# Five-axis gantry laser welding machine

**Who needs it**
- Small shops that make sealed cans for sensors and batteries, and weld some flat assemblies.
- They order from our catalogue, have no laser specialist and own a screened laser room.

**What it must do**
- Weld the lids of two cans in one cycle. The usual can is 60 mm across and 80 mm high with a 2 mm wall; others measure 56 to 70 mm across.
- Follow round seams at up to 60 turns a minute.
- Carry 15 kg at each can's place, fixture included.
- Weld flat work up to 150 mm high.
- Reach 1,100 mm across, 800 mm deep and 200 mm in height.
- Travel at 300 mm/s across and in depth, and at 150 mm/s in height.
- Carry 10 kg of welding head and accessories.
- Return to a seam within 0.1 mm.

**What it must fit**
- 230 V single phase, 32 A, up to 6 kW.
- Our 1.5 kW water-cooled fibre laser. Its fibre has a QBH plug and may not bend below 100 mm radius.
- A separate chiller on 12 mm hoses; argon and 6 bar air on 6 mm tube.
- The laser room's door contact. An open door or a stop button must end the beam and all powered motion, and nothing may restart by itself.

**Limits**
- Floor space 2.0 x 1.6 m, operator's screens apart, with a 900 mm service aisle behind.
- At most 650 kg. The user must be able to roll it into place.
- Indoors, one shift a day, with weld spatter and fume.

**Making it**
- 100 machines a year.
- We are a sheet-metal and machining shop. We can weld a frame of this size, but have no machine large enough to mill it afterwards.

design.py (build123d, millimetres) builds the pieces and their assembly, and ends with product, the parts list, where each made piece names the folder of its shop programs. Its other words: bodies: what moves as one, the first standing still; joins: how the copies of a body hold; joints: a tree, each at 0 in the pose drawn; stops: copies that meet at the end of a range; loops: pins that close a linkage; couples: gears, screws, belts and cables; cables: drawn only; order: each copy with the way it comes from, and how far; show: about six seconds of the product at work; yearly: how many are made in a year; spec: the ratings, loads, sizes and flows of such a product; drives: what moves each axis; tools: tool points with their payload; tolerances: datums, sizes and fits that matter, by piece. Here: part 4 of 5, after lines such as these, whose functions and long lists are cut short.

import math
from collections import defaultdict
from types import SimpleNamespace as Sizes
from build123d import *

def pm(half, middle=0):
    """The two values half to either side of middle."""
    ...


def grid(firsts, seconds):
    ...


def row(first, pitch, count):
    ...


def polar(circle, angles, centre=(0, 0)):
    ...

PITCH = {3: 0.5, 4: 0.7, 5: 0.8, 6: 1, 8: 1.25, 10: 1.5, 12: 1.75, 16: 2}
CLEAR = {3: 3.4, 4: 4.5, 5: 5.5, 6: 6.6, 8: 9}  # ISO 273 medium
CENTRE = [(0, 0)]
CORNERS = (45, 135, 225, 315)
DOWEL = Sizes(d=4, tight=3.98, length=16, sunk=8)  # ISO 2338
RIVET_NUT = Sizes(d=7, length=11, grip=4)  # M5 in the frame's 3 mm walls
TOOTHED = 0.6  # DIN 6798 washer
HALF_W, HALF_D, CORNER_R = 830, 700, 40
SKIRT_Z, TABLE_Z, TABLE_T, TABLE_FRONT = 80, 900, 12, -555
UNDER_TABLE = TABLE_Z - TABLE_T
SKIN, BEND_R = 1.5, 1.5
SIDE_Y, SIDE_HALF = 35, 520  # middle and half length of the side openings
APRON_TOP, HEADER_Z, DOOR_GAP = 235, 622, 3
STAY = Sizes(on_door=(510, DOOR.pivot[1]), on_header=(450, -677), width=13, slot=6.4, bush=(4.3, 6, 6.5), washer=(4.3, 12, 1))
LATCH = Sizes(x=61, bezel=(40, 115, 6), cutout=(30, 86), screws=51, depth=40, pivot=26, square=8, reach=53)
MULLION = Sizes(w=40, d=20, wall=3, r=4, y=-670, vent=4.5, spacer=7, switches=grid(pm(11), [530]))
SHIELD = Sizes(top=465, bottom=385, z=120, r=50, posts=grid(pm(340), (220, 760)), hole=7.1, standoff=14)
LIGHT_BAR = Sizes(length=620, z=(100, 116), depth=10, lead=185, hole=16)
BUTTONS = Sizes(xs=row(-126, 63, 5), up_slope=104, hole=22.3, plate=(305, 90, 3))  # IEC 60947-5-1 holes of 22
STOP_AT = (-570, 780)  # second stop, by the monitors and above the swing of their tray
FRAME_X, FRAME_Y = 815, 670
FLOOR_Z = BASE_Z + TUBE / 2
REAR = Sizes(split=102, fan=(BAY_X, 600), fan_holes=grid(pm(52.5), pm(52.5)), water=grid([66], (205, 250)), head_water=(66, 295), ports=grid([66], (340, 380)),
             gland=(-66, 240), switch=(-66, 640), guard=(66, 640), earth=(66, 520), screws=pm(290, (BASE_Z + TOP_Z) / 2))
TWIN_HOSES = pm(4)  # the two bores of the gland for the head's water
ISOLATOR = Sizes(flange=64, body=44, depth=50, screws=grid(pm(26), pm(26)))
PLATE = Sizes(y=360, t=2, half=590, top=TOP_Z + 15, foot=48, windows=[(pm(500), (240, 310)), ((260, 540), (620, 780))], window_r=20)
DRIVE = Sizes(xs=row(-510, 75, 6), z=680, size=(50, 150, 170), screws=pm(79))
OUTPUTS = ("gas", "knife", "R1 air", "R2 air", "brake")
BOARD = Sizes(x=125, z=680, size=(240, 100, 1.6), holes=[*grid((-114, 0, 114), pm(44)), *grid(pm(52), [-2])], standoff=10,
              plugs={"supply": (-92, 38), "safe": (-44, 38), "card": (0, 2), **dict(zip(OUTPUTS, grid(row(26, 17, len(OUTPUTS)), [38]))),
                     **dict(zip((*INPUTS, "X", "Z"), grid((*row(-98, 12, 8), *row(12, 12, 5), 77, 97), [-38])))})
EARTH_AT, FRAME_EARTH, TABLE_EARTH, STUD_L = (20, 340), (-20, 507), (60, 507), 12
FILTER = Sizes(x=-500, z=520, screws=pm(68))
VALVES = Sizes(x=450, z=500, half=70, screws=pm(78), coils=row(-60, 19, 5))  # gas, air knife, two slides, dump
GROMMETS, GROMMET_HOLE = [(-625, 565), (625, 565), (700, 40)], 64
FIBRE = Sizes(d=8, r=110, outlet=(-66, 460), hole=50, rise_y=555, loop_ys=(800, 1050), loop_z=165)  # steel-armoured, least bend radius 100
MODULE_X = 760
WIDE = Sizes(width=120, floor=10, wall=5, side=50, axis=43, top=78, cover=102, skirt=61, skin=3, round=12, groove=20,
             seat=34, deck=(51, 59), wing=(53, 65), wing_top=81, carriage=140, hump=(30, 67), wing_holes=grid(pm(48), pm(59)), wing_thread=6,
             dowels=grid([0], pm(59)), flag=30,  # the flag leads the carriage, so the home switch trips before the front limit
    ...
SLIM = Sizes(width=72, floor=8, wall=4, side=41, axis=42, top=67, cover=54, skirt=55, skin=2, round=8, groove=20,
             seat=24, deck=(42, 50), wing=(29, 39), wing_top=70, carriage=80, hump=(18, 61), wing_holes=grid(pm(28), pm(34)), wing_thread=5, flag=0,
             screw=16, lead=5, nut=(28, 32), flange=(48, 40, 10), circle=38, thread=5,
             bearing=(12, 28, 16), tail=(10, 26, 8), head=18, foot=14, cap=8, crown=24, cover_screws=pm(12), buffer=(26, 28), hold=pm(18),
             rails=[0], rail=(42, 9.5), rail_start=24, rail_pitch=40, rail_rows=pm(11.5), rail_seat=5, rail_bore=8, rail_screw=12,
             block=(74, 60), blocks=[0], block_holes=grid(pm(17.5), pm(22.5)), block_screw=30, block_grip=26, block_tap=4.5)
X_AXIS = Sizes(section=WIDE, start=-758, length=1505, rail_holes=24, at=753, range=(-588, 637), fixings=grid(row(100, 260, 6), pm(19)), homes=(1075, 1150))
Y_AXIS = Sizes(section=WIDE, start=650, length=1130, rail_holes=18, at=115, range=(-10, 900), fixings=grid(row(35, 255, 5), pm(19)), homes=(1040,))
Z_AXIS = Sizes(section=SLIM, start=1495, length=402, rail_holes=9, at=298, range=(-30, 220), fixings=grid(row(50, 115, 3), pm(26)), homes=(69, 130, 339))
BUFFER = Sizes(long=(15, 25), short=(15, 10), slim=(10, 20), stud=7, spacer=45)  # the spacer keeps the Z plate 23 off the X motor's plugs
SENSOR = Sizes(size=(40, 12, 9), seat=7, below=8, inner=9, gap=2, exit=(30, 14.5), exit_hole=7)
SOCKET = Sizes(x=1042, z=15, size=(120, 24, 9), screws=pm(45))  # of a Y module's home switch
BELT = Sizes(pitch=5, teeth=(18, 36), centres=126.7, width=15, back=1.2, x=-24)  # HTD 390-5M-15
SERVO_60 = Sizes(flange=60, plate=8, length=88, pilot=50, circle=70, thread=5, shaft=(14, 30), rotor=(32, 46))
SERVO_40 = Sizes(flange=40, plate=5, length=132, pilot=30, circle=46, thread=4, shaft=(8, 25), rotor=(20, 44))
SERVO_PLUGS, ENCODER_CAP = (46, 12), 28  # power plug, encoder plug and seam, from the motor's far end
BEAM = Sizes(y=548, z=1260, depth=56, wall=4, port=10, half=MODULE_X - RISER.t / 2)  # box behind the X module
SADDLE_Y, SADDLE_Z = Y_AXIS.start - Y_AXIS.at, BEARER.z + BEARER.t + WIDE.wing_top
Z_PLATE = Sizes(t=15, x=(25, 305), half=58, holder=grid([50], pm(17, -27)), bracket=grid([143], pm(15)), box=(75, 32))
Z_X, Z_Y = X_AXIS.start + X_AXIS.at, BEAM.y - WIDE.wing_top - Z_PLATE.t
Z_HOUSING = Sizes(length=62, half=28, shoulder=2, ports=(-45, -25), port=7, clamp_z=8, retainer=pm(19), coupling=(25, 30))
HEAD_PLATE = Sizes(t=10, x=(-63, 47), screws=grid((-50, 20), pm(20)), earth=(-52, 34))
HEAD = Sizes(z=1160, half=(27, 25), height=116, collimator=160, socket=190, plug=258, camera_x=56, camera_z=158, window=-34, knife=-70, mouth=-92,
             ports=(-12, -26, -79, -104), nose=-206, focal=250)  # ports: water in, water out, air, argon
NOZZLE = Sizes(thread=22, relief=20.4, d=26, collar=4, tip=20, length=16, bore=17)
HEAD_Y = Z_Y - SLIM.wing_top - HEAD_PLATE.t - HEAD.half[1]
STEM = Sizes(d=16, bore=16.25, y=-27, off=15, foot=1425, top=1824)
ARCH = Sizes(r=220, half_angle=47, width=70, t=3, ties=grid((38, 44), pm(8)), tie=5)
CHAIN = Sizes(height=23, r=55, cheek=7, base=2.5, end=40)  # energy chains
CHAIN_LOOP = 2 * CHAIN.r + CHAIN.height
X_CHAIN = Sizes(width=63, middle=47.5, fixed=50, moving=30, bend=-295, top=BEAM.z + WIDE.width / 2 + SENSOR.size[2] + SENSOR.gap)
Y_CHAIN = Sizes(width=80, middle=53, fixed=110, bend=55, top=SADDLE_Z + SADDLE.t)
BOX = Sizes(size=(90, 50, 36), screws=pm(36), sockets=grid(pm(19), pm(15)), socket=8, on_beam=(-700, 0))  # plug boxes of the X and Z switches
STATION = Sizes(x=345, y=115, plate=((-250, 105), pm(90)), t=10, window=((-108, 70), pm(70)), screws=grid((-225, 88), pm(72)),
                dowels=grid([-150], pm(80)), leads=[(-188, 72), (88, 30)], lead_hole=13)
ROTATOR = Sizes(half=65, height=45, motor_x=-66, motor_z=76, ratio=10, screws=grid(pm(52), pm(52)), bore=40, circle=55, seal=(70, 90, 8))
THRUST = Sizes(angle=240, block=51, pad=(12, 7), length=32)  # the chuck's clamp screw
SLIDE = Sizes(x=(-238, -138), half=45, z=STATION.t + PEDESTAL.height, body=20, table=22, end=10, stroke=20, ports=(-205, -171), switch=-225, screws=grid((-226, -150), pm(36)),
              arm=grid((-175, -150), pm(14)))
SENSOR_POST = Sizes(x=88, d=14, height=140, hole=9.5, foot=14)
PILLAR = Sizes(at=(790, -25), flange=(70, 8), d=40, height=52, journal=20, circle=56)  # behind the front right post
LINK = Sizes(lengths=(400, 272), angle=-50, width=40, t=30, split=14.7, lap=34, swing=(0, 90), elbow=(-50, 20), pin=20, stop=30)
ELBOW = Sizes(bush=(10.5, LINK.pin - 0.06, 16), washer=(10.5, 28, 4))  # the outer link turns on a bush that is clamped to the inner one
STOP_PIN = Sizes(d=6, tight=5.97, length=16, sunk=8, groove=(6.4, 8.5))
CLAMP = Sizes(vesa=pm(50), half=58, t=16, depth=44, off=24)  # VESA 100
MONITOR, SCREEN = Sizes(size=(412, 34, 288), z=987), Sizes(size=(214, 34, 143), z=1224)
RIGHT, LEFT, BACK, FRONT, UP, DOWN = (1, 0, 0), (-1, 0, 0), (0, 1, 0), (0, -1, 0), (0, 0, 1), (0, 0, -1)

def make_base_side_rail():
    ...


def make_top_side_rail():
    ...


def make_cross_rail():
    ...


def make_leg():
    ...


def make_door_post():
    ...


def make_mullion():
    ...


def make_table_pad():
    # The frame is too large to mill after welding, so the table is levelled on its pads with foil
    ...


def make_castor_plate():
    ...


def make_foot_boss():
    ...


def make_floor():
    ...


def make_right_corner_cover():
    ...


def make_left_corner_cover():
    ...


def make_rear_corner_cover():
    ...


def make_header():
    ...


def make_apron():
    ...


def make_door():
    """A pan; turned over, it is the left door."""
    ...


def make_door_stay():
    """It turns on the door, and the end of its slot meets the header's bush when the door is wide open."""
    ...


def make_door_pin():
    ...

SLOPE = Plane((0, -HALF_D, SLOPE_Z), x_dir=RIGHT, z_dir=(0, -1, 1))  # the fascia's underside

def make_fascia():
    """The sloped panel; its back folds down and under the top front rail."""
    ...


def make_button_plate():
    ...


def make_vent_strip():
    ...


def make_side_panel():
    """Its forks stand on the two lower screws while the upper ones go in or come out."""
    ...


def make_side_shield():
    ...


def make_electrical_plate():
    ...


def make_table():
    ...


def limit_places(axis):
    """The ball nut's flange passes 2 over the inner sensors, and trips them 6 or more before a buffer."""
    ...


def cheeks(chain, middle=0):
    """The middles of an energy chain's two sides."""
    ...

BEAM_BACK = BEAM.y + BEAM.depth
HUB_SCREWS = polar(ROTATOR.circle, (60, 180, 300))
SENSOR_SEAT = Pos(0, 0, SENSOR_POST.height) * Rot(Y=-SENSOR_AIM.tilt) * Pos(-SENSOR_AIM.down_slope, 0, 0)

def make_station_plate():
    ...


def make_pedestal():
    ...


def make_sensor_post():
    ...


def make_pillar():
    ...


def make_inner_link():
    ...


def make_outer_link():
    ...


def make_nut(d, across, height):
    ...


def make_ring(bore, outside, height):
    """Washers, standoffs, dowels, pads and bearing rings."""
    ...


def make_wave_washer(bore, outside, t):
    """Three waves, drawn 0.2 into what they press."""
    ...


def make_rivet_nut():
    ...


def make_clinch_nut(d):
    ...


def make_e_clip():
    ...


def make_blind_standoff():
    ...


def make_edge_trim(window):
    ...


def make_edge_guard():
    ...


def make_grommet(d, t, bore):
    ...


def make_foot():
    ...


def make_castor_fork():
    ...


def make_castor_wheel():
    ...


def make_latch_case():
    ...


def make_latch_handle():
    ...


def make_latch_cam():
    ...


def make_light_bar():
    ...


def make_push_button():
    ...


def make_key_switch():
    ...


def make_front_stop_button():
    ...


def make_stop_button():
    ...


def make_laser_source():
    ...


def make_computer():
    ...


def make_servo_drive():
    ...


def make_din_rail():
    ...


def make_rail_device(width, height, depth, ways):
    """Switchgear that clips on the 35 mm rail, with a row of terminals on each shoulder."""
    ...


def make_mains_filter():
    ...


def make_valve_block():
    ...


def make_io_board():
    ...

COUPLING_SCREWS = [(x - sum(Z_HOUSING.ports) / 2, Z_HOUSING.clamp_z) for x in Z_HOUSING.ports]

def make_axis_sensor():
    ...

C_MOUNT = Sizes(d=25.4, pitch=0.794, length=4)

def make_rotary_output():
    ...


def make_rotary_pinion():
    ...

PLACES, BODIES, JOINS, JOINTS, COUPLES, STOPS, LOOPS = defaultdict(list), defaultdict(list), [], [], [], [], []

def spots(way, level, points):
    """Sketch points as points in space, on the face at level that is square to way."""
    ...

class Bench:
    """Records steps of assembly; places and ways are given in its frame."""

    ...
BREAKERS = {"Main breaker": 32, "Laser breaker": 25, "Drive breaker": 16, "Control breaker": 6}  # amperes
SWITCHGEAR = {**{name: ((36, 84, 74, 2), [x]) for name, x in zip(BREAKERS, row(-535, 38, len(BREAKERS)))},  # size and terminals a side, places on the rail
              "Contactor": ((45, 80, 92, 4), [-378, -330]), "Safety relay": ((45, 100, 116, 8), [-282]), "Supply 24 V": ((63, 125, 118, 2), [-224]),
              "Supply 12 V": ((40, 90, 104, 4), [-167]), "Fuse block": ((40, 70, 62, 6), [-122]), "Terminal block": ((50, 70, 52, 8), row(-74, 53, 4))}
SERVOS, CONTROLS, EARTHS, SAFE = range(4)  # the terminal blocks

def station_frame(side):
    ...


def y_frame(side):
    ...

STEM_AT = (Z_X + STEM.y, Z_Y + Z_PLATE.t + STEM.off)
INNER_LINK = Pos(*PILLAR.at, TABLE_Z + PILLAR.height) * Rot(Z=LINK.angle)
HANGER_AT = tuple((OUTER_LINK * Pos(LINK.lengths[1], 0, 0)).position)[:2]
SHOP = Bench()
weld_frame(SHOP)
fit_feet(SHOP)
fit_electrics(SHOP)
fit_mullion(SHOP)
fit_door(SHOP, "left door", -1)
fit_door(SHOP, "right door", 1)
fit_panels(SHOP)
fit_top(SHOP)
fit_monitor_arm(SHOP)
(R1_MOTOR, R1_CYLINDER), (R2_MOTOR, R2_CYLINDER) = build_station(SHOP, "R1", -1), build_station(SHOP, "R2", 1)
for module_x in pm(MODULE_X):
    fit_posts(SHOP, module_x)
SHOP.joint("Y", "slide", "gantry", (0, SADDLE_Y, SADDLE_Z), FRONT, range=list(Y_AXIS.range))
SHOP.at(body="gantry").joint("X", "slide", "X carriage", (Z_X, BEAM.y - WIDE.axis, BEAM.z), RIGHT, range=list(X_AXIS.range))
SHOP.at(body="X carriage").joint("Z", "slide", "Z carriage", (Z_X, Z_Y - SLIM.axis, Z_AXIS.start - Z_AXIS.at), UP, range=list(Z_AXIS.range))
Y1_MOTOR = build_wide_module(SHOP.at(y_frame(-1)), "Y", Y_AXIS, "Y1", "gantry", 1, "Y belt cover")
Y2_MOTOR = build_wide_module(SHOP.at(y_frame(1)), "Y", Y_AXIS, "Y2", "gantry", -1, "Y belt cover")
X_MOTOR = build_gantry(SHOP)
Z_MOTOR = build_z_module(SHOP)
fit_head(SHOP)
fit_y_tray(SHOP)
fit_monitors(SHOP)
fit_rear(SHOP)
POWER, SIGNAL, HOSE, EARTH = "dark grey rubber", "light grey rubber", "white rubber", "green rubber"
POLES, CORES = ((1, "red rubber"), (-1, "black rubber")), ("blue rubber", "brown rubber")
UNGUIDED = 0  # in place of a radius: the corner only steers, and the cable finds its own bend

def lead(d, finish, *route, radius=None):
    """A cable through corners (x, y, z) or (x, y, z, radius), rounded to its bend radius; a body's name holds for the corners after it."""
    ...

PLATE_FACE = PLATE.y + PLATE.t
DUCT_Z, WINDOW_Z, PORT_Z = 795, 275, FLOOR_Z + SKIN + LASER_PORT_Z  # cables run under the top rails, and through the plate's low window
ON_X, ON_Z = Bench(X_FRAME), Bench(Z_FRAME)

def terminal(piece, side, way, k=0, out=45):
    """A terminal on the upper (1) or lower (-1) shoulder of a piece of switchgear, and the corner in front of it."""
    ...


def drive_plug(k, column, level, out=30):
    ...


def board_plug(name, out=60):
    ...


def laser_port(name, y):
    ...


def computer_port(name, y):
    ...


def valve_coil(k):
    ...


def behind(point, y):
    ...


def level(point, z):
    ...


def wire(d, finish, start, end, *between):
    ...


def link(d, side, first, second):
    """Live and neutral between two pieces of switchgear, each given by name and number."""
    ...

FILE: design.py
def wire_mains():
    (x, low), (_, high), back, face = REAR.gland, REAR.switch, FRAME_Y + SKIN - ISOLATOR.depth, PLATE_FACE + 54
    lead(14, POWER, (x, HALF_D + 15, low), (x, 572, low), (x, 572, high), (x, back, high))
    lead(12, POWER, (x, back + 20, high - ISOLATOR.body / 2), (x, back + 20, FILTER.z), (FILTER.x + 35, back + 20, FILTER.z), (FILTER.x + 35, face, FILTER.z))
    for way, colour in enumerate(CORES):
        breaker = terminal("Main breaker", 1, way, out=0)
        over = level(breaker[1], FILTER.z)
        wire(5, colour, [behind(over, face), over], breaker)
    for branch in list(BREAKERS)[1:]:
        link(5, -1, ("Main breaker", 0), (branch, 0))
    link(4, 1, ("Drive breaker", 0), ("Contactor", 0))
    link(4, -1, ("Contactor", 0), ("Contactor", 1))
    wire(11, POWER, terminal("Laser breaker", 1, 1, out=75), laser_port("mains", 537))
    wire(7, POWER, terminal("Contactor", 1, 1, 1, 70), terminal("Terminal block", 1, 0, SERVOS, 70))
    for k, (side, way) in enumerate(grid((1, -1), (2, 4, 6))):
        wire(7, POWER, terminal("Terminal block", side, way, SERVOS, 90), drive_plug(k, -1, -1))
    wire(6, POWER, terminal("Control breaker", 1, 1, out=60), terminal("Terminal block", 1, 0, CONTROLS, 60))
    for way, supply in enumerate(("Supply 12 V", "Supply 24 V")):
        wire(6, POWER, terminal("Terminal block", -1, way, CONTROLS), terminal(supply, -1, 1))
    wire(6, POWER, terminal("Terminal block", -1, 7, CONTROLS, 35), computer_port("mains", 497))


def wire_earth():
    (x, low), (stud_x, stud_z), inside = REAR.gland, REAR.earth, FRAME_Y + SKIN
    service = [(stud_x, inside - STUD_L, stud_z), (stud_x, 600, stud_z)]
    wire(5, EARTH, [(x + 10, inside - 10, low), (x + 10, 600, low)], service)
    plate = [(EARTH_AT[0], y, EARTH_AT[1]) for y in (PLATE.y + STUD_L, 507)]
    frame, table = [(*FRAME_EARTH, z) for z in (FLOOR_Z + STUD_L, 300)], [(*TABLE_EARTH, z) for z in (UNDER_TABLE - 3, 700)]
    for side, way, end in ((1, 7, service), (-1, 6, plate), (-1, 0, frame), (1, 1, table)):
        wire(5, EARTH, terminal("Terminal block", side, way, EARTHS), end)


def panel_plug(k):
    return [tuple(SLOPE.from_local_coords((BUTTONS.xs[k], BUTTONS.up_slope, z))) for z in (SKIN + BUTTONS.plate[2] - 42, -90)]


def guard_pins(x):
    return [(REAR.guard[0] + x, y, REAR.guard[1]) for y in (FRAME_Y + SKIN - 42, 545)]


def low_window(x):
    return [(x, 250, WINDOW_Z + 15), (x, 520, WINDOW_Z + 15)]


def wire_safety():
    """The relay closes only on the reset button, with both stops out, the key on, doors and guard shut, and both contactors seen open."""
    inputs = [(5, [(HALF_W - 42, *STOP_AT), (700, *STOP_AT), (700, 520, 340)])]
    inputs += [(4, panel_plug(k) + low_window(BUTTONS.xs[k])) for k in range(3)]
    for x, z in MULLION.switches:
        y, top, lane = MULLION.y - MULLION.d / 2 - MULLION.spacer - 4, z + SENSOR.size[0] / 2, 4 * x
        inputs.append((3, [(x, y, top), (x, y, top + 14), (lane, y, top + 14), (lane, 100, top + 14), *low_window(lane)]))
    for way, (d, route) in enumerate(inputs, 2):
        wire(d, SIGNAL, route, terminal("Safety relay", -1, way, out=58))
    wire(4, SIGNAL, guard_pins(-4), terminal("Safety relay", 1, 3, out=83))
    wire(4, SIGNAL, terminal("Safety relay", -1, 0), laser_port("interlock", 507))
    for k in (0, 1):  # coil and mirror contact
        wire(4, SIGNAL, terminal("Safety relay", 1, k, out=35), terminal("Contactor", 1, 1 - k, k, 35))
    wire(4, SIGNAL, terminal("Safety relay", 1, 2, out=130), drive_plug(0, -1, 0, 50))  # STO, looped on from drive to drive
    for way in (0, 1):  # its own supply, and that of its contact for the safe rail
        wire(4, SIGNAL, terminal("Fuse block", 1, way, out=35 + 5 * way), terminal("Safety relay", 1, 7 - way, out=35 + 5 * way))
    wire(4, SIGNAL, terminal("Safety relay", 1, 5, out=52), terminal("Terminal block", 1, 0, SAFE, 52))
    wire(4, SIGNAL, terminal("Terminal block", 1, 3, SAFE, 0), board_plug("safe", 100))
    wire(4, SIGNAL, terminal("Terminal block", 1, 7, SAFE, 0), valve_coil(4))
    for way, (side, (pole, colour)) in enumerate(grid((-1, 1), POLES)):
        gap, y, z, lane = side * (FRAME_X + 6.5), SIDE_Y + 1.5 * pole, LIGHT_BAR.lead, side * (650 - 1.5 * pole)
        wire(2, colour, terminal("Terminal block", -1, way, SAFE, 50), [(gap, y, LIGHT_BAR.z[1]), (gap, y, z), (lane, y, z), (lane, 512, z)])


def wire_controls():
    for k in range(1, len(DRIVE.xs)):
        wire(5, SIGNAL, drive_plug(k - 1, 1, 0), drive_plug(k, -1, 0))
    wire(7, SIGNAL, terminal("Supply 24 V", 1, 1), terminal("Fuse block", -1, 0))
    wire(4, SIGNAL, terminal("Fuse block", 1, 2, out=0), board_plug("supply", 100))
    wire(4, SIGNAL, terminal("Fuse block", 1, 3, out=80), computer_port("24 V", 542))
    for (way, side), (pole, colour) in grid(((4, -1), (5, 1)), POLES):
        x, z = side * REAR.fan[0] + 1.5 * pole, REAR.fan[1] - 60
        wire(2, colour, terminal("Fuse block", pole, way, out=130), [(x, FRAME_Y - 20, z), (x, FRAME_Y - 20, z - 40), (x, 592, z - 40)])
    for k, name in ((3, "start 1"), (4, "start 2")):
        wire(4, SIGNAL, panel_plug(k), board_plug(name), (290, 230, 635 + 5 * k), (290, 422, 635 + 5 * k))
    wire(3, SIGNAL, guard_pins(4), board_plug("chiller", 183))
    wire(6, SIGNAL, computer_port("laser", -110), laser_port("control", -110))
    wire(6, SIGNAL, computer_port("drives", 590), drive_plug(5, 1, 0, 48))
    wire(6, SIGNAL, computer_port("card", 440), board_plug("card", 78))
    wire(3, SIGNAL, board_plug("brake", 198), drive_plug(5, 1, -1, 18))
    for k, name in enumerate(OUTPUTS[:4]):
        wire(3, SIGNAL, board_plug(name, 44), valve_coil(k))


def wire_monitors():
    """Video and 12 V rise through the table and run along the back of the arm."""
    (gx, gy), arm_z = GROMMETS[2], TABLE_Z + PILLAR.height + LINK.t / 2
    inner, (x, y) = Bench(INNER_LINK), HANGER_AT
    video = [computer_port(name, gy) for name in ("video 1", "video 2")]
    power = [[*terminal("Supply 12 V", 1, way, out=60), (lane, 522, WINDOW_Z + 20), (lane, gy, WINDOW_Z + 20)] for way, lane in enumerate(pm(4, 300))]
    for k, (source, unit) in enumerate(zip(video + power, (MONITOR, SCREEN) * 2)):
        up, z, socket = gx - 8 + 6 * k, arm_z - 8 + 5.5 * k, unit.z + 20 + 8 * (k // 2)
        lead(5, SIGNAL, *source, (up, gy, 700), (up, gy, z), (PILLAR.at[0] + 20, gy + 20, z), "inner link", level(inner.point(110, 24, 0), z),
             level(inner.point(330, 24, 0), z),
             level(inner.point(350, 110, 0), z),  # slack for the elbow
             "monitors", (x - 190, y + 24, z), (x + 45, y + 24, z), (x + 45, y + 16, socket), (x + 45, y - CLAMP.off, socket))
    wire(5, SIGNAL, terminal("Supply 12 V", 1, 3, out=85), computer_port("12 V", 547))

def wire_station(name, side, k):
    x, y = side * (STATION.x + ROTATOR.motor_x + SERVO_60.flange / 2 + 11), STATION.y
    for column, height, d in zip((-1, 1), SERVO_PLUGS, (7, 6)):
        z, lane = TABLE_Z - ROTATOR.motor_z - SERVO_60.length + height, side * (PLATE.half + 25 + 5 * column)
        plug = drive_plug(k, column, 1)
        wire(d, POWER, plug, [(x, y, z), (lane, y, z), (lane, 440, DUCT_Z - 10)], level(plug[1], DUCT_Z - 10), (plug[1][0], 440, DUCT_Z - 10))
    (hole_x, hole_y), (post_x, post_y), top = *STATION.leads, TABLE_Z + SLIDE.z + SLIDE.body / 2
    for n, port in enumerate(SLIDE.ports):
        x, valve = side * (STATION.x + hole_x + 5 * n - 2.5), VALVES.x - 10 + 12 * side + 8 * n - 4
        lead(4, HOSE, (valve, PLATE_FACE + 17, VALVES.z - 30), (valve, PLATE_FACE + 17, WINDOW_Z), (valve, 280, WINDOW_Z), (x, y + hole_y, 600),
             (x, y + hole_y, TABLE_Z + 40),
             (side * (STATION.x + port), y + hole_y, top), (side * (STATION.x + port), y + SLIDE.half - 4, top))
    x, hole = side * (STATION.x + SLIDE.switch), (side * (STATION.x + hole_x), y + hole_y + 4)
    wire(3, SIGNAL, [(x, y + SLIDE.half + 4, top), (x, hole[1], top), (*hole, TABLE_Z + 40), (*hole, 700), (310, 270, 700), (310, 422, 700)],
         board_plug(f"{name} back"))
    start = Bench(station_frame(side) * Pos(SENSOR_POST.x, 0, STATION.t) * SENSOR_SEAT).point(0, side * 10, 9)
    hole = (side * (STATION.x + post_x), y + post_y)
    wire(3, SIGNAL, [start, behind(start, hole[1]), (*hole, TABLE_Z + 40), (*hole, 690), (310, 270, 690), (310, 422, 690)], board_plug(f"{name} work"))


def sensor_ways(module, axis, side):
    """From each sensor of a wide module, or from its socket, to the outside of the wall near the driven end."""
    (x, z), wall, floor, home = SENSOR.exit, side * (WIDE.width / 2 + 4), WIDE.floor + 1.6, WIDE.deck[0] - SENSOR.below
    ways = [[(at - 20, y, floor + 2), (at - 30, y, floor + 2), (at - 55, lane, floor), (x + 20, lane, floor), (x, lane, z), (x, wall + 8 * side, z)]
            for (at, y), lane in zip(limit_places(axis), (6, 0))]
    if axis is Y_AXIS:
        ways.append([(SOCKET.x - SOCKET.size[0] / 2, wall, 22), (x + 14, wall, 22)])
        end = axis.homes[0] + 20
        lead(3, SIGNAL, *(module.point(at, wall, height) for at, height in ((end, home), (end + 15, home), (end + 15, SOCKET.z + SOCKET.size[1] / 2))))
    else:
        ways += [[(at - 20, wall, home), (at - 28, wall, home), (at - 50, wall, lane), (x + 14, wall, lane)] for at, lane in zip(axis.homes, (28, 24))]
    return [[tuple(module.point(*p)) for p in way] for way in ways]


def wire_y_module(name, side, k):
    module, (gx, gy) = Bench(y_frame(side)), GROMMETS[side > 0]
    for column, height, d in zip((-1, 1), SERVO_PLUGS, (7, 6)):
        x, y, z = module.point(SERVO_60.length - height, -side * (BELT.centres + 11), WIDE.axis + 36)
        plug, down = drive_plug(k, column, 1), (gx - side * 21, gy - 5 * column)
        wire(d, POWER, plug, [(x, y, z), (x - side * 36, y, z), (x - side * 36, y, 1050), (*down, 980), (*down, DUCT_Z)], level(plug[1], DUCT_Z))
    for n, (job, way) in enumerate(zip(("rear", "front", "home"), sensor_ways(module, Y_AXIS, -side))):
        plug, down = board_plug(f"{name} {job}", 100), (gx + 4 * n - 4, gy - 23)
        wire(3, SIGNAL, way, plug, level(way[-1], 1020), (*down, 975), (*down, DUCT_Z), (down[0] - side * 90, 462, DUCT_Z), level(plug[1], DUCT_Z))


# Chain cables for 7.5 diameters of bend radius and hoses, side by side; the first three end on the beam, the rest go on through the X chain
LINES = {"X motor": 7, "X encoder": 6, "X switches": 5, "Z motor": 7, "Z encoder": 6, "Z switches": 5, "camera": 5, "wobble": 5, "earth": 3,
         "argon": 6, "air": 6, "water out": 6, "water in": 6}
LINE_GAP = 0.5
SPOTS = dict(zip(LINES, [(x, y) for y, x in grid(row(-12, 8, 4), row(-12, 8, 4))]))  # in the right grommet
Y_CHAIN_X, X_CHAIN_Y = MODULE_X + WIDE.width / 2 + Y_CHAIN.middle, BEAM_BACK + X_CHAIN.middle
Y_RUNS, X_RUNS = (pm(CHAIN.r, chain.top - CHAIN_LOOP / 2) for chain in (Y_CHAIN, X_CHAIN))  # heights of the lower and the upper run


def lane(name, first=0):
    """A line's place from the middle of a chain that holds the lines from first on."""
    names = list(LINES)[first:]
    widths = [LINES[other] + LINE_GAP for other in names]
    return (sum(widths[:names.index(name)]) - sum(widths[names.index(name) + 1:])) / 2


def under_grommet(name):
    return GROMMETS[1][1] + SPOTS[name][1]


def y_loop(name, source):
    """From the cabinet through the right grommet and the Y chain, to the gantry."""
    (dx, dy), x, (low, high), apex = SPOTS[name], Y_CHAIN_X + lane(name), Y_RUNS, Y_CHAIN.bend - CHAIN.r
    up, y, z = (GROMMETS[1][0] + dx, under_grommet(name)), 650 - dx, 950 - dy
    return [*source, (*up, source[-1][2]), (*up, z), (up[0], y, z), (x, y, z), (x, y, low), "gantry", (x, apex, low, CHAIN.r), (x, apex, high, CHAIN.r)]


def both_loops(name, source, x):
    """On through the X chain, and up beside its bracket at x."""
    start, y, (low, high), apex = Y_CHAIN_X + lane(name), X_CHAIN_Y + lane(name, 3), X_RUNS, X_CHAIN.bend - CHAIN.r
    return [*y_loop(name, source), (start, y, Y_RUNS[1]), (start, y, low), (apex, y, low, CHAIN.r),
            "X carriage", (apex, y, high, CHAIN.r), (x, y, high), (x, y, high + 77 + lane(name, 3))]


def to_head(name, source):
    """On over the beam, to where the line hangs down beside the Z module."""
    route = both_loops(name, source, Z_X + 80)
    return [*route, behind(route[-1], 403 - lane(name, 3))]


def lay_chains():
    # The side links of each energy chain are drawn as bands of three cords, and its cross bars are left off
    half = CHAIN.end / 2
    for grow in row(-8, 8, 3):
        r = CHAIN.r + grow
        for x in cheeks(Y_CHAIN, Y_CHAIN_X):
            (low, high), apex = pm(r, sum(Y_RUNS) / 2), Y_CHAIN.bend - r
            lead(CHAIN.cheek, "black plastic", (x, Y_CHAIN.fixed - half, low), "gantry", (x, apex, low), (x, apex, high), (x, SADDLE_Y - half, high), radius=r)
        for y in cheeks(X_CHAIN, X_CHAIN_Y):
            (low, high), apex = pm(r, sum(X_RUNS) / 2), X_CHAIN.bend - r
            lead(CHAIN.cheek, "black plastic", "gantry", (X_CHAIN.fixed - half, y, low), (apex, y, low),
                 "X carriage", (apex, y, high), (Z_X + X_CHAIN.moving - half, y, high), radius=r)


def motor_source(name, k, column):
    plug = drive_plug(k, column, 1)
    return [*plug, level(plug[1], DUCT_Z - 15 + SPOTS[name][0] / 2)]


def switch_source(name):
    return board_plug(name[0], under_grommet(name) - PLATE_FACE)


def wire_gantry():
    back, sockets = BEAM_BACK + 4.5, BEAM_BACK + BOX.size[2] + BOX.socket
    box_x, box_z = BOX.on_beam[0], BEAM.z + BOX.on_beam[1]

    def along_beam(name, source, z):
        x = Y_CHAIN_X + lane(name)
        return [*y_loop(name, source), (x, back, Y_RUNS[1]), (x, back, z)]

    for name, column, height in zip(("X motor", "X encoder"), (-1, 1), SERVO_PLUGS):
        (x, y, z), run = ON_X.point(SERVO_60.length - height, BELT.centres - 11, WIDE.axis + 36), box_z + 39.5 + 3.5 * column
        lead(LINES[name], POWER, *along_beam(name, motor_source(name, 4, column), run), (x, back, run), (x, back, z - 32), (x, y, z - 32), (x, y, z))
    name, run = "X switches", box_z + 29
    lead(LINES[name], SIGNAL, *along_beam(name, switch_source(name), run), (box_x - 45, back, run), (box_x - 45, sockets + 40, run),
         (box_x, sockets + 40, box_z), (box_x, sockets, box_z))
    for n, (way, (x, z)) in enumerate(zip(sensor_ways(ON_X, X_AXIS, 1), BOX.sockets)):
        y = sockets + 30 - 4 * n
        lead(3, SIGNAL, "gantry", *way, behind(way[-1], y), (box_x + x, y, box_z + z), (box_x + x, sockets, box_z + z))


def wire_z_module():
    sockets, top = -Z_PLATE.t - BOX.size[2] - BOX.socket, Z_AXIS.start + Z_HOUSING.length + SERVO_40.length
    trunk, beside = ON_Z.point(*Z_PLATE.box, sockets), Z_X + 92
    for name, column, height in zip(("Z motor", "Z encoder"), (-1, 1), SERVO_PLUGS):
        y, z = Z_Y + 32 + 4 * column, top - height
        route = both_loops(name, motor_source(name, 5, column), beside)
        lead(LINES[name], POWER, *route, behind(route[-1], y), (beside, y, z), (Z_X, y, z), (Z_X, Z_Y - SLIM.axis + 31, z))
    name, y = "Z switches", trunk[1] + 40
    route = both_loops(name, switch_source(name), beside)
    lead(LINES[name], SIGNAL, *route, behind(route[-1], y), behind(trunk, y), trunk)
    for n, (at, (along, across)) in enumerate(zip(Z_AXIS.homes, BOX.sockets[1:])):
        x, y, z = ON_Z.point(at - SENSOR.size[0] / 2, SLIM.width / 2 + 4, SLIM.deck[0] - SENSOR.below)
        socket = ON_Z.point(Z_PLATE.box[0] + along, Z_PLATE.box[1] + across, sockets)
        edge, out = Z_X + 67 + 3 * n, socket[1] + 28 - 4 * n
        lead(3, SIGNAL, "X carriage", (x, y, z), (x, y, z + 12), (x, Z_Y - 10, z + 12), (edge, Z_Y - 10, socket[2]), (edge, out, socket[2]),
             behind(socket, out), socket)


def wire_head():
    """Each lead hangs in a loop that takes up the travel of Z."""
    loop = HEAD.z + 20
    for name, x, y, z in (("camera", HEAD.camera_x + 17, 0, HEAD.camera_z + 30), ("wobble", 76, 8, 75)):
        route, end = to_head(name, computer_port(name, under_grommet(name))), (HEAD_Y + y, HEAD.z + z)
        lead(LINES[name], SIGNAL, *route, level(route[-1], loop), "Z carriage", (Z_X + 95, end[0], loop), (Z_X + 95, *end), (Z_X + x, *end))
    x, y, z = ON_Z.point(Z_AXIS.at + HEAD_PLATE.earth[0], HEAD_PLATE.earth[1] + 4, SLIM.wing_top + HEAD_PLATE.t + 2)
    route = to_head("earth", terminal("Terminal block", 1, 4, EARTHS, 90))
    lead(LINES["earth"], EARTH, *route, level(route[-1], loop), "Z carriage", (x + 30, y, loop), (x + 30, y, z), (x, y, z))


def lay_fibre():
    """Its grommet grips it in the service plate, and 2250 run free to the arch; what X and Y don't take hangs in a loop behind the cabinet.
    From the ties on the arch, 780 run free to the plug: that loop lifts off the arch as Z rises, and keeps a radius over 100."""
    (gx, gz), (x, y), (down, up) = FIBRE.outlet, STEM_AT, FIBRE.loop_ys
    slope = Bench(Pos(x, y, STEM.top - ARCH.r) * Rot(X=-sum(angle for angle, _ in ARCH.ties) / len(ARCH.ties)))
    behind_ties, ties, crest = (slope.point(0, along, ARCH.r + ARCH.t + FIBRE.d / 2 + 0.5) for along in (150, 0, -330))
    lead(FIBRE.d, HOSE, *laser_port("fibre", FIBRE.rise_y), (gx, FIBRE.rise_y, gz), (gx, FRAME_Y + SKIN, gz),
         (gx, down, gz), (gx, down, FIBRE.loop_z), (x, up, FIBRE.loop_z), (x, up, TABLE_Z),
         "X carriage", behind_ties, ties, (*crest, UNGUIDED),
         "Z carriage", (Z_X - 15, HEAD_Y - 85, 1750), (Z_X, HEAD_Y, 1480), (Z_X, HEAD_Y, HEAD.z + HEAD.plug), radius=FIBRE.r)


def lay_hoses():
    """The chiller's hoses pass the electrical bay without a joint; gas and air go through the valve block."""
    y, outside = PLATE_FACE + 17, HALF_D + 15
    for (x, z), name, turn in zip(REAR.water, ("water in", "water out"), (440, 460)):
        wire(12, HOSE, [(x, outside, z), (x, turn, z)], laser_port(name, turn))
    for valve, (x, z) in zip((VALVES.x + 48, VALVES.x + 30), REAR.ports):
        lead(6, HOSE, (x, FRAME_Y + SKIN - 20, z), (x, 595, z), (valve, 595, z), (valve, y, z), (valve, y, VALVES.z - 30))
    x, z = REAR.head_water
    sources = {name: [(x + at, outside, z), (x + at, under_grommet(name), z)] for name, at in zip(("water in", "water out"), TWIN_HOSES[::-1])}
    sources |= {name: [(VALVES.x + VALVES.half, y, at), (GROMMETS[1][0] + SPOTS[name][0], y, at)] for name, at in zip(("air", "argon"), pm(18, VALVES.z))}
    for (name, source), port in zip(sources.items(), HEAD.ports):
        route, z, x = to_head(name, source), HEAD.z + port, Z_X + 55
        y = route[-1][1]
        lead(LINES[name], HOSE, *route, (Z_X + 130, y, HEAD.z + 135),  # slack for Z
             "Z carriage", (x, y, HEAD.z + 35), (x, y, z + 25), (x, HEAD_Y, z), (Z_X + 34, HEAD_Y, z))


wire_mains()
wire_earth()
wire_safety()
wire_controls()
wire_monitors()
wire_station("R1", -1, 1)
wire_station("R2", 1, 2)
wire_y_module("Y1", -1, 0)
wire_y_module("Y2", 1, 3)
lay_chains()
wire_gantry()
wire_z_module()
wire_head()
lay_fibre()
lay_hoses()


# ================================================================ what each piece is
S235, DC01, ALU, EXTRUDED = "mild steel S235", "steel DC01", "aluminium 6061-T6", "aluminium 6063-T6"
WHITE, DARK, BLACK, YELLOW, SILVER = "#f0f0f0 paint", "#303030 paint", "#141414 paint", "#c79a1c paint", "aluminium"
GOLD, GREY_PLASTIC, BLACK_PLASTIC = "#c79a1c anodised aluminium", "light grey plastic", "black plastic"


def made(material, finish, *names):
    return {name: {"folder": name.lower().replace(" ", "_"), "material": material, "finish": finish} for name in names}


def thread(d, way, span, points=CENTRE, male=False, pitch=None):
    return [{"male": male, "d": d, "pitch": pitch or PITCH[d], "from": a, "to": b} for a, b in zip(spots(way, span[0], points), spots(way, span[1], points))]


def bought(name, grams, finish="steel", threads=None, **more):
    return {"bought": name, "grams": grams, "finish": finish, **({"threads": threads} if threads else {}), **more}


def rings(piece, name, grams=None):
    return {f"{piece} {ring} ring": bought(name, share * grams) if grams else {"bought": name} for ring, share in (("inner", 0.3), ("outer", 0.7))}


def block_threads(s):
    return thread(4, UP, (s.seat - s.floor, s.seat - s.floor - s.block_tap), s.block_holes)


def ball_screw(name, axis, grams, nut_grams):
    s = axis.section
    unit = f"ball screw {s.screw} x {s.lead} lead, C7, {axis.length + 30} long, with DIN 69051 nut"
    end = thread(14, RIGHT, (-9, 2), male=True, pitch=1) if s is WIDE else thread(12, RIGHT, (-8, 4), male=True, pitch=1)
    return {f"{name} ball screw": bought(unit, grams, threads=end), f"{name} ball nut": bought(unit, nut_grams)}


SERVO_400 = "AC servo motor 400 W 220 V 2.8 A, 1.27 N m (3.8 peak), 3000 rpm, 60 flange, 23-bit absolute encoder"
SERVO_100 = "AC servo motor 100 W 220 V 1.1 A, 0.32 N m (0.95 peak), 3000 rpm, 40 flange, 23-bit absolute encoder, 24 V brake 0.32 N m"
ROTARY = "hollow rotary table, gearbox 130 size, 10:1, with crossed roller bearing 70x100x13"
WELDING_HEAD = "wobble laser welding head, QBH, F100/F250, 24 V, with cross-jet, coaxial gas tube and 12 V camera"
AIR_SLIDE = "pneumatic slide table, twin cylinder, bore 12, stroke 20, 6 bar, with 24 V position sensor"
CASTOR, DOOR_LATCH = "low heavy-duty swivel castor 63 x 32, 90 high, 350 kg", "swing handle cabinet latch with detent"
MONITOR_19, MONITOR_9 = "monitor 19 inch 12 V 20 W, VESA 100", "camera monitor 9 inch 12 V 6 W, VESA 100"
BARREL, GLAND = thread(22, UP, (0, -18), male=True, pitch=1), thread(25, UP, (0, -10), male=True, pitch=1.5)
BUFFER_STUD = thread(4, UP, (0, -BUFFER.stud), male=True)
VESA = thread(4, BACK, (0, -9), grid(CLAMP.vesa, CLAMP.vesa))
SCREW_STANDARDS = {"Cap screw": "ISO4762", "Button screw": "ISO7380", "Countersunk screw": "ISO10642", "Set screw": "ISO4026"}

PIECES = {
    **made(S235, WHITE, "Base side rail", "Top side rail", "Cross rail", "Leg", "Door post", "Mullion", "Table pad", "Castor plate", "Foot boss", "Hanger",
           "Keyboard tray"),
    **made(DC01, WHITE, "Floor", "Left corner cover", "Right corner cover", "Rear corner cover", "Header", "Apron", "Door", "Side shield", "Rear panel",
           "Service plate"),
    **made(DC01, DARK, "Fascia", "Side panel", "X cable tray", "Y cable tray", "X cable bracket", "Y cable bracket"),
    **made(DC01, "#505050 paint", "Vent strip"),
    **made(S235, BLACK, "Post foot", "Post wall", "Post rib", "Keel"),
    **made(S235, "zinc steel", "Nut plate", "Bearing retainer", "Screw block"),
    **made(DC01, "zinc steel", "Door stay", "Switch flag"),
    **made("alloy steel 42CrMo4", "zinc steel", "Pillar"),
    **made("galvanised steel DX51D", "zinc steel", "Electrical plate"),
    **made("aluminium 5052-H32", "#8c908c anodised aluminium", "Button plate"),
    **made(ALU, SILVER, "Table", "Carriage", "Z carriage", "Bearing block", "End block", "Z end block", "Z housing", "Saddle", "Riser", "Head plate",
           "Stem holder",
           "Station plate", "Spindle", "Face plate", "Steady arm", "Sensor post", "Inner link", "Monitor clamp"),
    **made(ALU, GOLD, "Bearer", "Z plate"),
    **made(ALU, "black anodised aluminium", "Motor plate", "Vee block", "Outer link"),
    **made(EXTRUDED, SILVER, "Y body", "Y cover", "Crossbeam", "Pedestal"),
    **made(EXTRUDED, "#a4a4b2 anodised aluminium", "X cover", "Z cover"),
    **made(EXTRUDED, GOLD, "X body", "Z body"),
    **made("stainless steel 304", "stainless steel", "Stem", "Arch", "Door pin"),
    **made("copper", "copper", "Chuck jaw", "Nozzle"),
    **made("FR4", "green plastic", "IO board"),
    "X belt cover": {"folder": "belt_cover", "material": DC01, "finish": YELLOW},
    "Y belt cover": {"folder": "belt_cover", "material": DC01, "finish": WHITE},
    **{name: {"bought": f"{SCREW_STANDARDS[kind]} {size}"} for name in PLACES for kind, _, size in [name.rpartition(" ")] if kind in SCREW_STANDARDS},
    "Thin nut M16": {"bought": "ISO4035 M16"},
    "Thin nut M6": {"bought": "ISO4035 M6"},
    "Stop bolt": {"bought": "ISO4017 M6x30"},
    "Thin nut M14": {"bought": "ISO4035 M14x1"},
    "Bearing lock nut": bought("self-locking bearing lock nut M14 x 1", 12, threads=thread(14, UP, (0, 7), pitch=1)),
    "Z bearing lock nut": bought("self-locking bearing lock nut M12 x 1", 8, threads=thread(12, UP, (0, 6), pitch=1)),
    "Nut M5": {"bought": "ISO4032 M5"},
    "Earth stud": {"bought": "STUD M5x12"},
    "Washer M5": {"bought": "ISO7089 M5"},
    "Large wave washer": bought("wave spring washer 20.5 x 30 x 0.4, three waves, free height 1.6", 1.1, material="spring steel", flexible=True),
    "E-clip": {"bought": "DIN6799 5"},
    "Stop pin": bought("hardened dowel pin ISO 8734 6 x 16", 3.5, material="bearing steel 100Cr6"),
    "Dowel": {"bought": f"ISO2338 {DOWEL.d}x{DOWEL.length}"},
    "Board standoff": {"bought": "STANDOFF M3x10"},
    "Door buffer": {"bought": "FOOT 10x3"},
    "Pivot washer": bought("mudguard washer 8.4 x 35 x 2", 14),
    "Toothed washer": bought("toothed lock washer DIN 6798 A 5.3", 0.3, "zinc steel"),
    "Tube cap": bought("ribbed end cap for tube 25 x 2", 3, "white plastic", material="LDPE"),
    "Door spacer": bought("nylon spacer 6.4 x 12 x 3", 0.3, "white plastic", material="PA6"),
    "Stay bush": bought("steel spacer 4.3 x 6 x 6.5", 0.7, "zinc steel"),
    "Stay washer": bought("large washer ISO 7093 4.3 x 12 x 1", 0.8, "zinc steel"),
    "Clamp screw": bought("thrust screw M6 x 25 with hexagon socket and brass swivel pad 12", 11, "blackened steel",
                          thread(6, UP, (THRUST.pad[1], THRUST.length), male=True)),
    "Elbow bush": bought("ground steel spacer 10.5 x 20 x 16, outside e8", 28),
    "Elbow washer": bought("hardened washer DIN 6340 10.5 x 28 x 4", 17, "blackened steel"),
    "Blind standoff": bought("self-clinching blind standoff BSO-M5-14", 2.5, WHITE, thread(5, UP, (SHIELD.standoff, 2))),
    "Switch nut": bought("panel nut M22 x 1", 5, threads=thread(22, UP, (0, 3), pitch=1)),
    "Gland nut": bought("gland lock nut M25 x 1.5", 10, threads=thread(25, UP, (0, 4), pitch=1.5)),
    "Mains gland": bought("cable gland M25 x 1.5 with strain relief", 45, "chrome", GLAND),
    "Hose gland": bought("gland M25 x 1.5 for one 12 mm hose", 45, "chrome", GLAND),
    "Twin hose gland": bought("gland M25 x 1.5 with an insert for two 6 mm hoses", 45, "chrome", GLAND),
    "Bulkhead fitting": bought("push-in bulkhead union for 6 mm tube, M14 x 1", 22, "chrome", thread(14, UP, (0, -14), male=True, pitch=1)),
    "Grommet": bought("rubber grommet for a 64 hole", 14, "light grey rubber", material="rubber EPDM"),
    "Fibre grommet": bought("split rubber grommet for a 50 hole, gripping an 8 mm cable", 16, "light grey rubber", material="rubber EPDM"),
    "Edge guard": bought("clip-on edge trim with steel spring core for 12 mm plate, 1280 long", 320, "white plastic", material="PVC"),
    "Levelling foot": bought("levelling foot M16, pad 80", 450, "blackened steel", thread(16, UP, (88, 30), male=True)),
    "Castor fork": bought(CASTOR, 560, "blackened steel"),
    "Castor wheel": bought(CASTOR, 125, BLACK_PLASTIC),
    "Latch case": bought(DOOR_LATCH, 150, BLACK, thread(4, BACK, (0, 0.8 - LATCH.bezel[2]), grid([0], pm(LATCH.screws)))),
    "Latch handle": bought(DOOR_LATCH, 70, DARK, thread(5, BACK, (LATCH.depth + 2.8, LATCH.depth - 10))),
    "Latch cam": bought("latch cam 53 long, 8 square", 28, "zinc steel"),
    "Light bar": bought("LED light bar 24 V 6 W, yellow", 110, "#e6f000 plastic"),
    "Push button": bought("push button 22 mm, 24 V 2 A, stainless, with plug", 35, "stainless steel", BARREL),
    "Stop button": bought("emergency stop button 22 mm, 2 NC, 24 V", 60, "red plastic", BARREL),
    "Front stop button": bought("emergency stop button 22 mm, 28 mm head, 2 NC, 24 V", 45, "stainless steel", BARREL),
    "Key switch": bought("key switch 22 mm, 2 NO, 24 V, key free only when off", 50, "stainless steel", BARREL),
    "Guard socket": bought("keyed panel socket M22, 8 poles, 24 V, for remote interlock and chiller alarm", 40, "chrome", BARREL),
    "Isolator": bought("mains isolator switch 2-pole 230 V 40 A, four-hole mounting", 200, "red plastic", thread(4, UP, (0, 10), ISOLATOR.screws)),
    "Fan": bought("fan 120 x 38, 24 V 6 W", 250, BLACK_PLASTIC, thread(4, BACK, (0, -12), REAR.fan_holes)),
    "Laser source": bought("fibre laser source 1.5 kW 1070 nm, water cooled, 230 V 4500 W", 24000, DARK),
    "Computer": bought("industrial PC with motion and welding card, 230 V 200 W", 8000, "grey paint"),
    "Servo drive": bought("AC servo drive 230 V 400 W, 2.8 A, 10 A peak, with STO", 900, "dark grey plastic"),
    "Mains filter": bought("mains filter 250 V 36 A", 600),
    "Valve block": bought("valve block with gas regulator, 2/2 valves for gas and air knife, two 5/2 air valves and a 3/2 dump valve, 24 V 5 x 2 W", 950, SILVER),
    "Mounting rail": bought("top-hat mounting rail EN 60715 35 x 7.5, 710 long", 240, "zinc steel"),
    **{name: bought(f"circuit breaker 2-pole C{amperes} 230 V", 220, GREY_PLASTIC) for name, amperes in list(BREAKERS.items())[1:]},
    "Main breaker": bought(f"circuit breaker 2-pole C{BREAKERS['Main breaker']} 230 V with 30 mA residual current trip", 240, GREY_PLASTIC),
    "Contactor": bought("contactor 230 V 25 A, coil 24 V", 350, GREY_PLASTIC),
    "Safety relay": bought("two-channel safety relay 24 V with monitored reset, contactor feedback and four outputs", 300, "yellow plastic"),
    "Supply 24 V": bought("power supply 230 V to 24 V 10 A, fused", 1000, SILVER),
    "Supply 12 V": bought("power supply 230 V to 12 V 5 A, fused", 330, GREY_PLASTIC),
    "Terminal block": bought("terminal block 8-way 41 A, three bridged tiers with earth terminal", 130, GREY_PLASTIC),
    "Fuse block": bought("fuse terminal block 6-way 24 V with 0 V rail and six fuses 2 A", 110, GREY_PLASTIC),
    "Plug box": bought("sensor plug box with four M8 sockets and one keyed M12 plug", 130, GREY_PLASTIC),
    "Sensor socket": bought("junction box for one sensor lead", 30, GREY_PLASTIC),
    **{f"{name} chain end": bought(f"energy chain, inside 18 x {chain.width}, R{CHAIN.r}, {length} long, with its two end brackets", grams, BLACK_PLASTIC,
                                   thread(4, UP, (0, 12), grid([0], cheeks(chain))))
       for name, chain, length, grams in (("X", X_CHAIN, 800, 280), ("Y", Y_CHAIN, 670, 270))},
    "Monitor": bought(MONITOR_19, 2200, BLACK_PLASTIC, VESA),
    "Monitor glass": bought(MONITOR_19, 260, "#2a2a3a plastic"),
    "Camera monitor": bought(MONITOR_9, 550, BLACK_PLASTIC, VESA),
    "Camera monitor glass": bought(MONITOR_9, 60, "#2a2a3a plastic"),
    "Keyboard": bought("wireless compact keyboard", 380, BLACK_PLASTIC),
    "Mouse": bought("wireless mouse", 80, BLACK_PLASTIC),
    "X rail": bought("profile rail EGR15U, 1420 long", 1750),
    "Y rail": bought("profile rail EGR15U, 1060 long", 1300),
    "Z rail": bought("profile rail MGW15, 360 long", 1030),
    "Rail block": bought("profile rail block EGH15CA", 150, threads=block_threads(WIDE)),
    "Z rail block": bought("profile rail block MGW15H", 215, threads=block_threads(SLIM)),
    **ball_screw("X", X_AXIS, 3500, 380),
    **ball_screw("Y", Y_AXIS, 2600, 380),
    **ball_screw("Z", Z_AXIS, 600, 190),
    **rings("Thrust bearing", "angular contact ball bearing pair 7002 DF 15x32x18", 64),
    **rings("Z thrust bearing", "angular contact ball bearing pair 7001 DF 12x28x16", 46),
    **rings("Tail bearing", "BEARING 6002"),
    **rings("Z tail bearing", "BEARING 6000"),
    **rings("Rotary bearing", ROTARY, 350),
    "Motor pulley": bought("timing pulley HTD 5M, 18 teeth, bore 14, keyed", 25, SILVER, thread(4, UP, (11.6, 7))),
    "Screw pulley": bought("timing pulley HTD 5M, 36 teeth, bore 12, keyed", 110, SILVER, thread(4, UP, (26, 6))),
    "Belt": bought("timing belt HTD 390-5M-15", 22, "black rubber", material="rubber CR"),
    "Servo 400 W stator": bought(SERVO_400, 950, "#8c8c98 anodised aluminium"),
    "Servo 400 W rotor": bought(SERVO_400, 350),
    "Servo 100 W stator": bought(SERVO_100, 620, SILVER),
    "Servo 100 W rotor": bought(SERVO_100, 140),
    "Servo 400 W plug": bought(SERVO_400, 8, BLACK_PLASTIC),
    "Servo 100 W plug": bought(SERVO_100, 8, BLACK_PLASTIC),
    "Key": bought("parallel key DIN 6885 4x4x16", 2),
    "Coupling": bought("clamping bellows coupling 25 x 30, bores 8", 30, SILVER, thread(3, BACK, (0.5, 8), COUPLING_SCREWS)),
    "Buffer": bought("polyurethane buffer 15 x 25, 90 Shore A, with M4 stud", 7, "black rubber", BUFFER_STUD),
    "Short buffer": bought("polyurethane buffer 15 x 10, 90 Shore A, with M4 stud", 4, "black rubber", BUFFER_STUD),
    "Z buffer": bought("polyurethane buffer 10 x 20, 90 Shore A, with M4 stud", 3, "black rubber", BUFFER_STUD),
    "Buffer spacer": bought("steel hexagon spacer M4 x 45, male and female", 30, "zinc steel",
                            BUFFER_STUD + thread(4, UP, (BUFFER.spacer, BUFFER.spacer - 10))),
    "Bearing shim": bought("shim ring DIN 988 22 x 32 x 0.5", 1.7),
    "Z bearing shim": bought("bearing shim 22 x 28 x 0.5", 0.9),
    "Rivet nut": bought("steel rivet nut M5, knurled, flush head", 1.6, "zinc steel", thread(5, UP, (-RIVET_NUT.grip, -RIVET_NUT.length))),
    "Clinch nut M3": {"bought": "CLINCH M3"},
    "Clinch nut M4": {"bought": "CLINCH M4"},
    "Switch spacer": bought("aluminium spacer 3.4 x 10 x 7", 1.3, SILVER),
    "Flag spacer": bought("aluminium spacer 3.4 x 6 x 6", 0.3, SILVER),
    "Z flag spacer": bought("aluminium spacer 3.4 x 6 x 8", 0.4, SILVER),
    "Lead grommet": bought("rubber grommet for a 16 hole", 1.5, "black rubber", material="rubber EPDM"),
    "Long edge trim": bought("rubber edge trim for 2 mm sheet, 2110 long", 40, "black rubber", material="rubber EPDM"),
    "Short edge trim": bought("rubber edge trim for 2 mm sheet, 850 long", 16, "black rubber", material="rubber EPDM"),
    "Axis sensor": bought("inductive limit and home switch 24 V, flat, 4 mm", 15, BLACK_PLASTIC),
    "Door switch": bought("inductive safety switch 24 V, flat, 4 mm", 18, "yellow plastic"),
    "Work sensor": bought("photoelectric sensor 24 V with background suppression", 12, BLACK_PLASTIC),
    "Welding head": bought(WELDING_HEAD, 3200, SILVER, thread(NOZZLE.thread, UP, (HEAD.nose, HEAD.nose + 10), pitch=1)
                           + thread(20, UP, (HEAD.socket, HEAD.socket - 8), pitch=1)
                           + thread(C_MOUNT.d, UP, (HEAD.camera_z, HEAD.camera_z + C_MOUNT.length), [(HEAD.camera_x, 0)], male=True, pitch=C_MOUNT.pitch)),
    "Head lens": bought(WELDING_HEAD, 10, "clear", material="glass"),
    "Camera": bought(WELDING_HEAD, 120, SILVER, thread(C_MOUNT.d, UP, (0, C_MOUNT.length + 2), pitch=C_MOUNT.pitch)),
    "Fibre plug": bought("QBH plug of the laser's delivery fibre, with its locking ring", 200, "stainless steel",
                         thread(20, UP, (HEAD.socket, HEAD.socket - 6), male=True, pitch=1)),
    "Rotary housing": bought(ROTARY, 1300, SILVER, thread(6, UP, (0, -14), ROTATOR.screws)
                             + thread(5, UP, (-ROTATOR.motor_z, 14 - ROTATOR.motor_z), polar(SERVO_60.circle, CORNERS, (ROTATOR.motor_x, 0)))),
    "Rotary output": bought(ROTARY, 1200, threads=thread(6, UP, (0, -14), HUB_SCREWS)),
    "Rotary pinion": bought(ROTARY, 100),
    "Lip seal": bought("radial shaft seal 70x90x8 NBR", 35, "black rubber", material="rubber NBR"),
    "Air slide body": bought(AIR_SLIDE, 480, SILVER),
    "Air slide switch": bought(AIR_SLIDE, 3, BLACK_PLASTIC),
    "Air slide table": bought(AIR_SLIDE, 520, SILVER, thread(5, UP, pm(6, SLIDE.body + SLIDE.table - 6)[::-1], SLIDE.arm)),
}
PIECES["Nozzle"]["threads"] = thread(NOZZLE.thread, UP, (2, 7), male=True, pitch=1)


def copies(name, piece):
    return [place * piece for place in PLACES[name]]


if __name__ == "__main__":
    assembly = Compound(children=[
        *copies("Base side rail", make_base_side_rail()),  # Base side rail
        *copies("Cross rail", make_cross_rail()),  # Cross rail
        *copies("Foot boss", make_foot_boss()),  # Foot boss
        *copies("Castor plate", make_castor_plate()),  # Castor plate
        *copies("Floor", make_floor()),  # Floor
        *copies("Earth stud", make_ring(0, 5, STUD_L)),  # Earth stud
        *copies("Leg", make_leg()),  # Leg
        *copies("Door post", make_door_post()),  # Door post
        *copies("Top side rail", make_top_side_rail()),  # Top side rail
        *copies("Table pad", make_table_pad()),  # Table pad
        *copies("Apron", make_apron()),  # Apron
        *copies("Header", make_header()),  # Header
        *copies("Mullion", make_mullion()),  # Mullion
        *copies("Left corner cover", make_left_corner_cover()),  # Left corner cover
        *copies("Clinch nut M3", make_clinch_nut(3)),  # Clinch nut M3
        *copies("Rear corner cover", make_rear_corner_cover()),  # Rear corner cover
        *copies("Right corner cover", make_right_corner_cover()),  # Right corner cover
        *copies("Rivet nut", make_rivet_nut()),  # Rivet nut
        *copies("Levelling foot", make_foot()),  # Levelling foot
        *copies("Thin nut M16", make_nut(16, 24, 8)),  # Thin nut M16
        *copies("Castor fork", make_castor_fork()),  # Castor fork
        *copies("Castor wheel", make_castor_wheel()),  # Castor wheel
        *copies("Toothed washer", make_ring(5.3, 10, TOOTHED)),  # Toothed washer
        *copies("Nut M5", make_nut(5, 8, 4.7)),  # Nut M5
        *copies("Laser source", make_laser_source()),  # Laser source
        *copies("Computer", make_computer()),  # Computer
        *copies("Electrical plate", make_electrical_plate()),  # Electrical plate
        *copies("Board standoff", make_ring(3, 4.2, BOARD.standoff)),  # Board standoff
        *copies("Clinch nut M4", make_clinch_nut(4)),  # Clinch nut M4
        *copies("Long edge trim", make_edge_trim(PLATE.windows[0])),  # Long edge trim
        *copies("Short edge trim", make_edge_trim(PLATE.windows[1])),  # Short edge trim
        *copies("IO board", make_io_board()),  # IO board
        *copies("Servo drive", make_servo_drive()),  # Servo drive
        *copies("Mains filter", make_mains_filter()),  # Mains filter
        *copies("Valve block", make_valve_block()),  # Valve block
        *copies("Mounting rail", make_din_rail()),  # Mounting rail
        *copies("Main breaker", make_rail_device(*SWITCHGEAR["Main breaker"][0])),  # Main breaker
        *copies("Laser breaker", make_rail_device(*SWITCHGEAR["Laser breaker"][0])),  # Laser breaker
        *copies("Drive breaker", make_rail_device(*SWITCHGEAR["Drive breaker"][0])),  # Drive breaker
        *copies("Control breaker", make_rail_device(*SWITCHGEAR["Control breaker"][0])),  # Control breaker
        *copies("Contactor", make_rail_device(*SWITCHGEAR["Contactor"][0])),  # Contactor
        *copies("Safety relay", make_rail_device(*SWITCHGEAR["Safety relay"][0])),  # Safety relay
        *copies("Supply 24 V", make_rail_device(*SWITCHGEAR["Supply 24 V"][0])),  # Supply 24 V
        *copies("Supply 12 V", make_rail_device(*SWITCHGEAR["Supply 12 V"][0])),  # Supply 12 V
        *copies("Fuse block", make_rail_device(*SWITCHGEAR["Fuse block"][0])),  # Fuse block
        *copies("Terminal block", make_rail_device(*SWITCHGEAR["Terminal block"][0])),  # Terminal block
        *copies("Stop button", make_stop_button()),  # Stop button
        *copies("Switch nut", make_nut(22, 26, 3)),  # Switch nut
        *copies("Door buffer", make_ring(0, 10, -3)),  # Door buffer
        *copies("Switch spacer", make_ring(CLEAR[3], 10, MULLION.spacer)),  # Switch spacer

        *copies("Door switch", make_axis_sensor()),  # Door switch
        *copies("Door", make_door()),  # Door
        *copies("Latch case", make_latch_case()),  # Latch case
        *copies("Latch handle", make_latch_handle()),  # Latch handle
        *copies("Door stay", make_door_stay()),  # Door stay
        *copies("Door spacer", make_ring(6.4, 12, DOOR_GAP)),  # Door spacer
        *copies("Door pin", make_door_pin()),  # Door pin
        *copies("E-clip", make_e_clip()),  # E-clip
        *copies("Latch cam", make_latch_cam()),  # Latch cam
        *copies("Washer M5", make_ring(5.3, 10, 1)),  # Washer M5
        *copies("Stay bush", make_ring(*STAY.bush)),  # Stay bush
        *copies("Stay washer", make_ring(*STAY.washer)),  # Stay washer
        *copies("Vent strip", make_vent_strip()),  # Vent strip
        *copies("Side panel", make_side_panel()),  # Side panel
        *copies("Lead grommet", make_grommet(LIGHT_BAR.hole, SKIN, LIGHT_BAR.hole - 6)),  # Lead grommet
        *copies("Side shield", make_side_shield()),  # Side shield
        *copies("Blind standoff", make_blind_standoff()),  # Blind standoff
        *copies("Light bar", make_light_bar()),  # Light bar
        *copies("Fascia", make_fascia()),  # Fascia
        *copies("Button plate", make_button_plate()),  # Button plate
        *copies("Front stop button", make_front_stop_button()),  # Front stop button
        *copies("Key switch", make_key_switch()),  # Key switch
        *copies("Push button", make_push_button()),  # Push button
        *copies("Table", make_table()),  # Table
        *copies("Grommet", make_grommet(GROMMET_HOLE, TABLE_T, GROMMET_HOLE - 6)),  # Grommet
        *copies("Fibre grommet", make_grommet(FIBRE.hole, SKIN, FIBRE.d)),  # Fibre grommet
        *copies("Edge guard", make_edge_guard()),  # Edge guard
        *copies("Dowel", make_ring(0, DOWEL.d, DOWEL.length)),  # Dowel
        *copies("Pillar", make_pillar()),  # Pillar
        *copies("Stop pin", make_ring(0, STOP_PIN.d, STOP_PIN.length)),  # Stop pin
        *copies("Inner link", make_inner_link()),  # Inner link
        *copies("Large wave washer", make_wave_washer(20.5, 30, 0.4)),  # Large wave washer
        *copies("Pivot washer", make_ring(8.4, 35, 2)),  # Pivot washer
        *copies("Outer link", make_outer_link()),  # Outer link
        *copies("Elbow bush", make_ring(*ELBOW.bush)),  # Elbow bush
        *copies("Elbow washer", make_ring(*ELBOW.washer)),  # Elbow washer
        *copies("Station plate", make_station_plate()),  # Station plate
        *copies("Pedestal", make_pedestal()),  # Pedestal
        *copies("Sensor post", make_sensor_post()),  # Sensor post
        *copies("Rotary output", make_rotary_output()),  # Rotary output
        *copies("Rotary pinion", make_rotary_pinion()),  # Rotary pinion
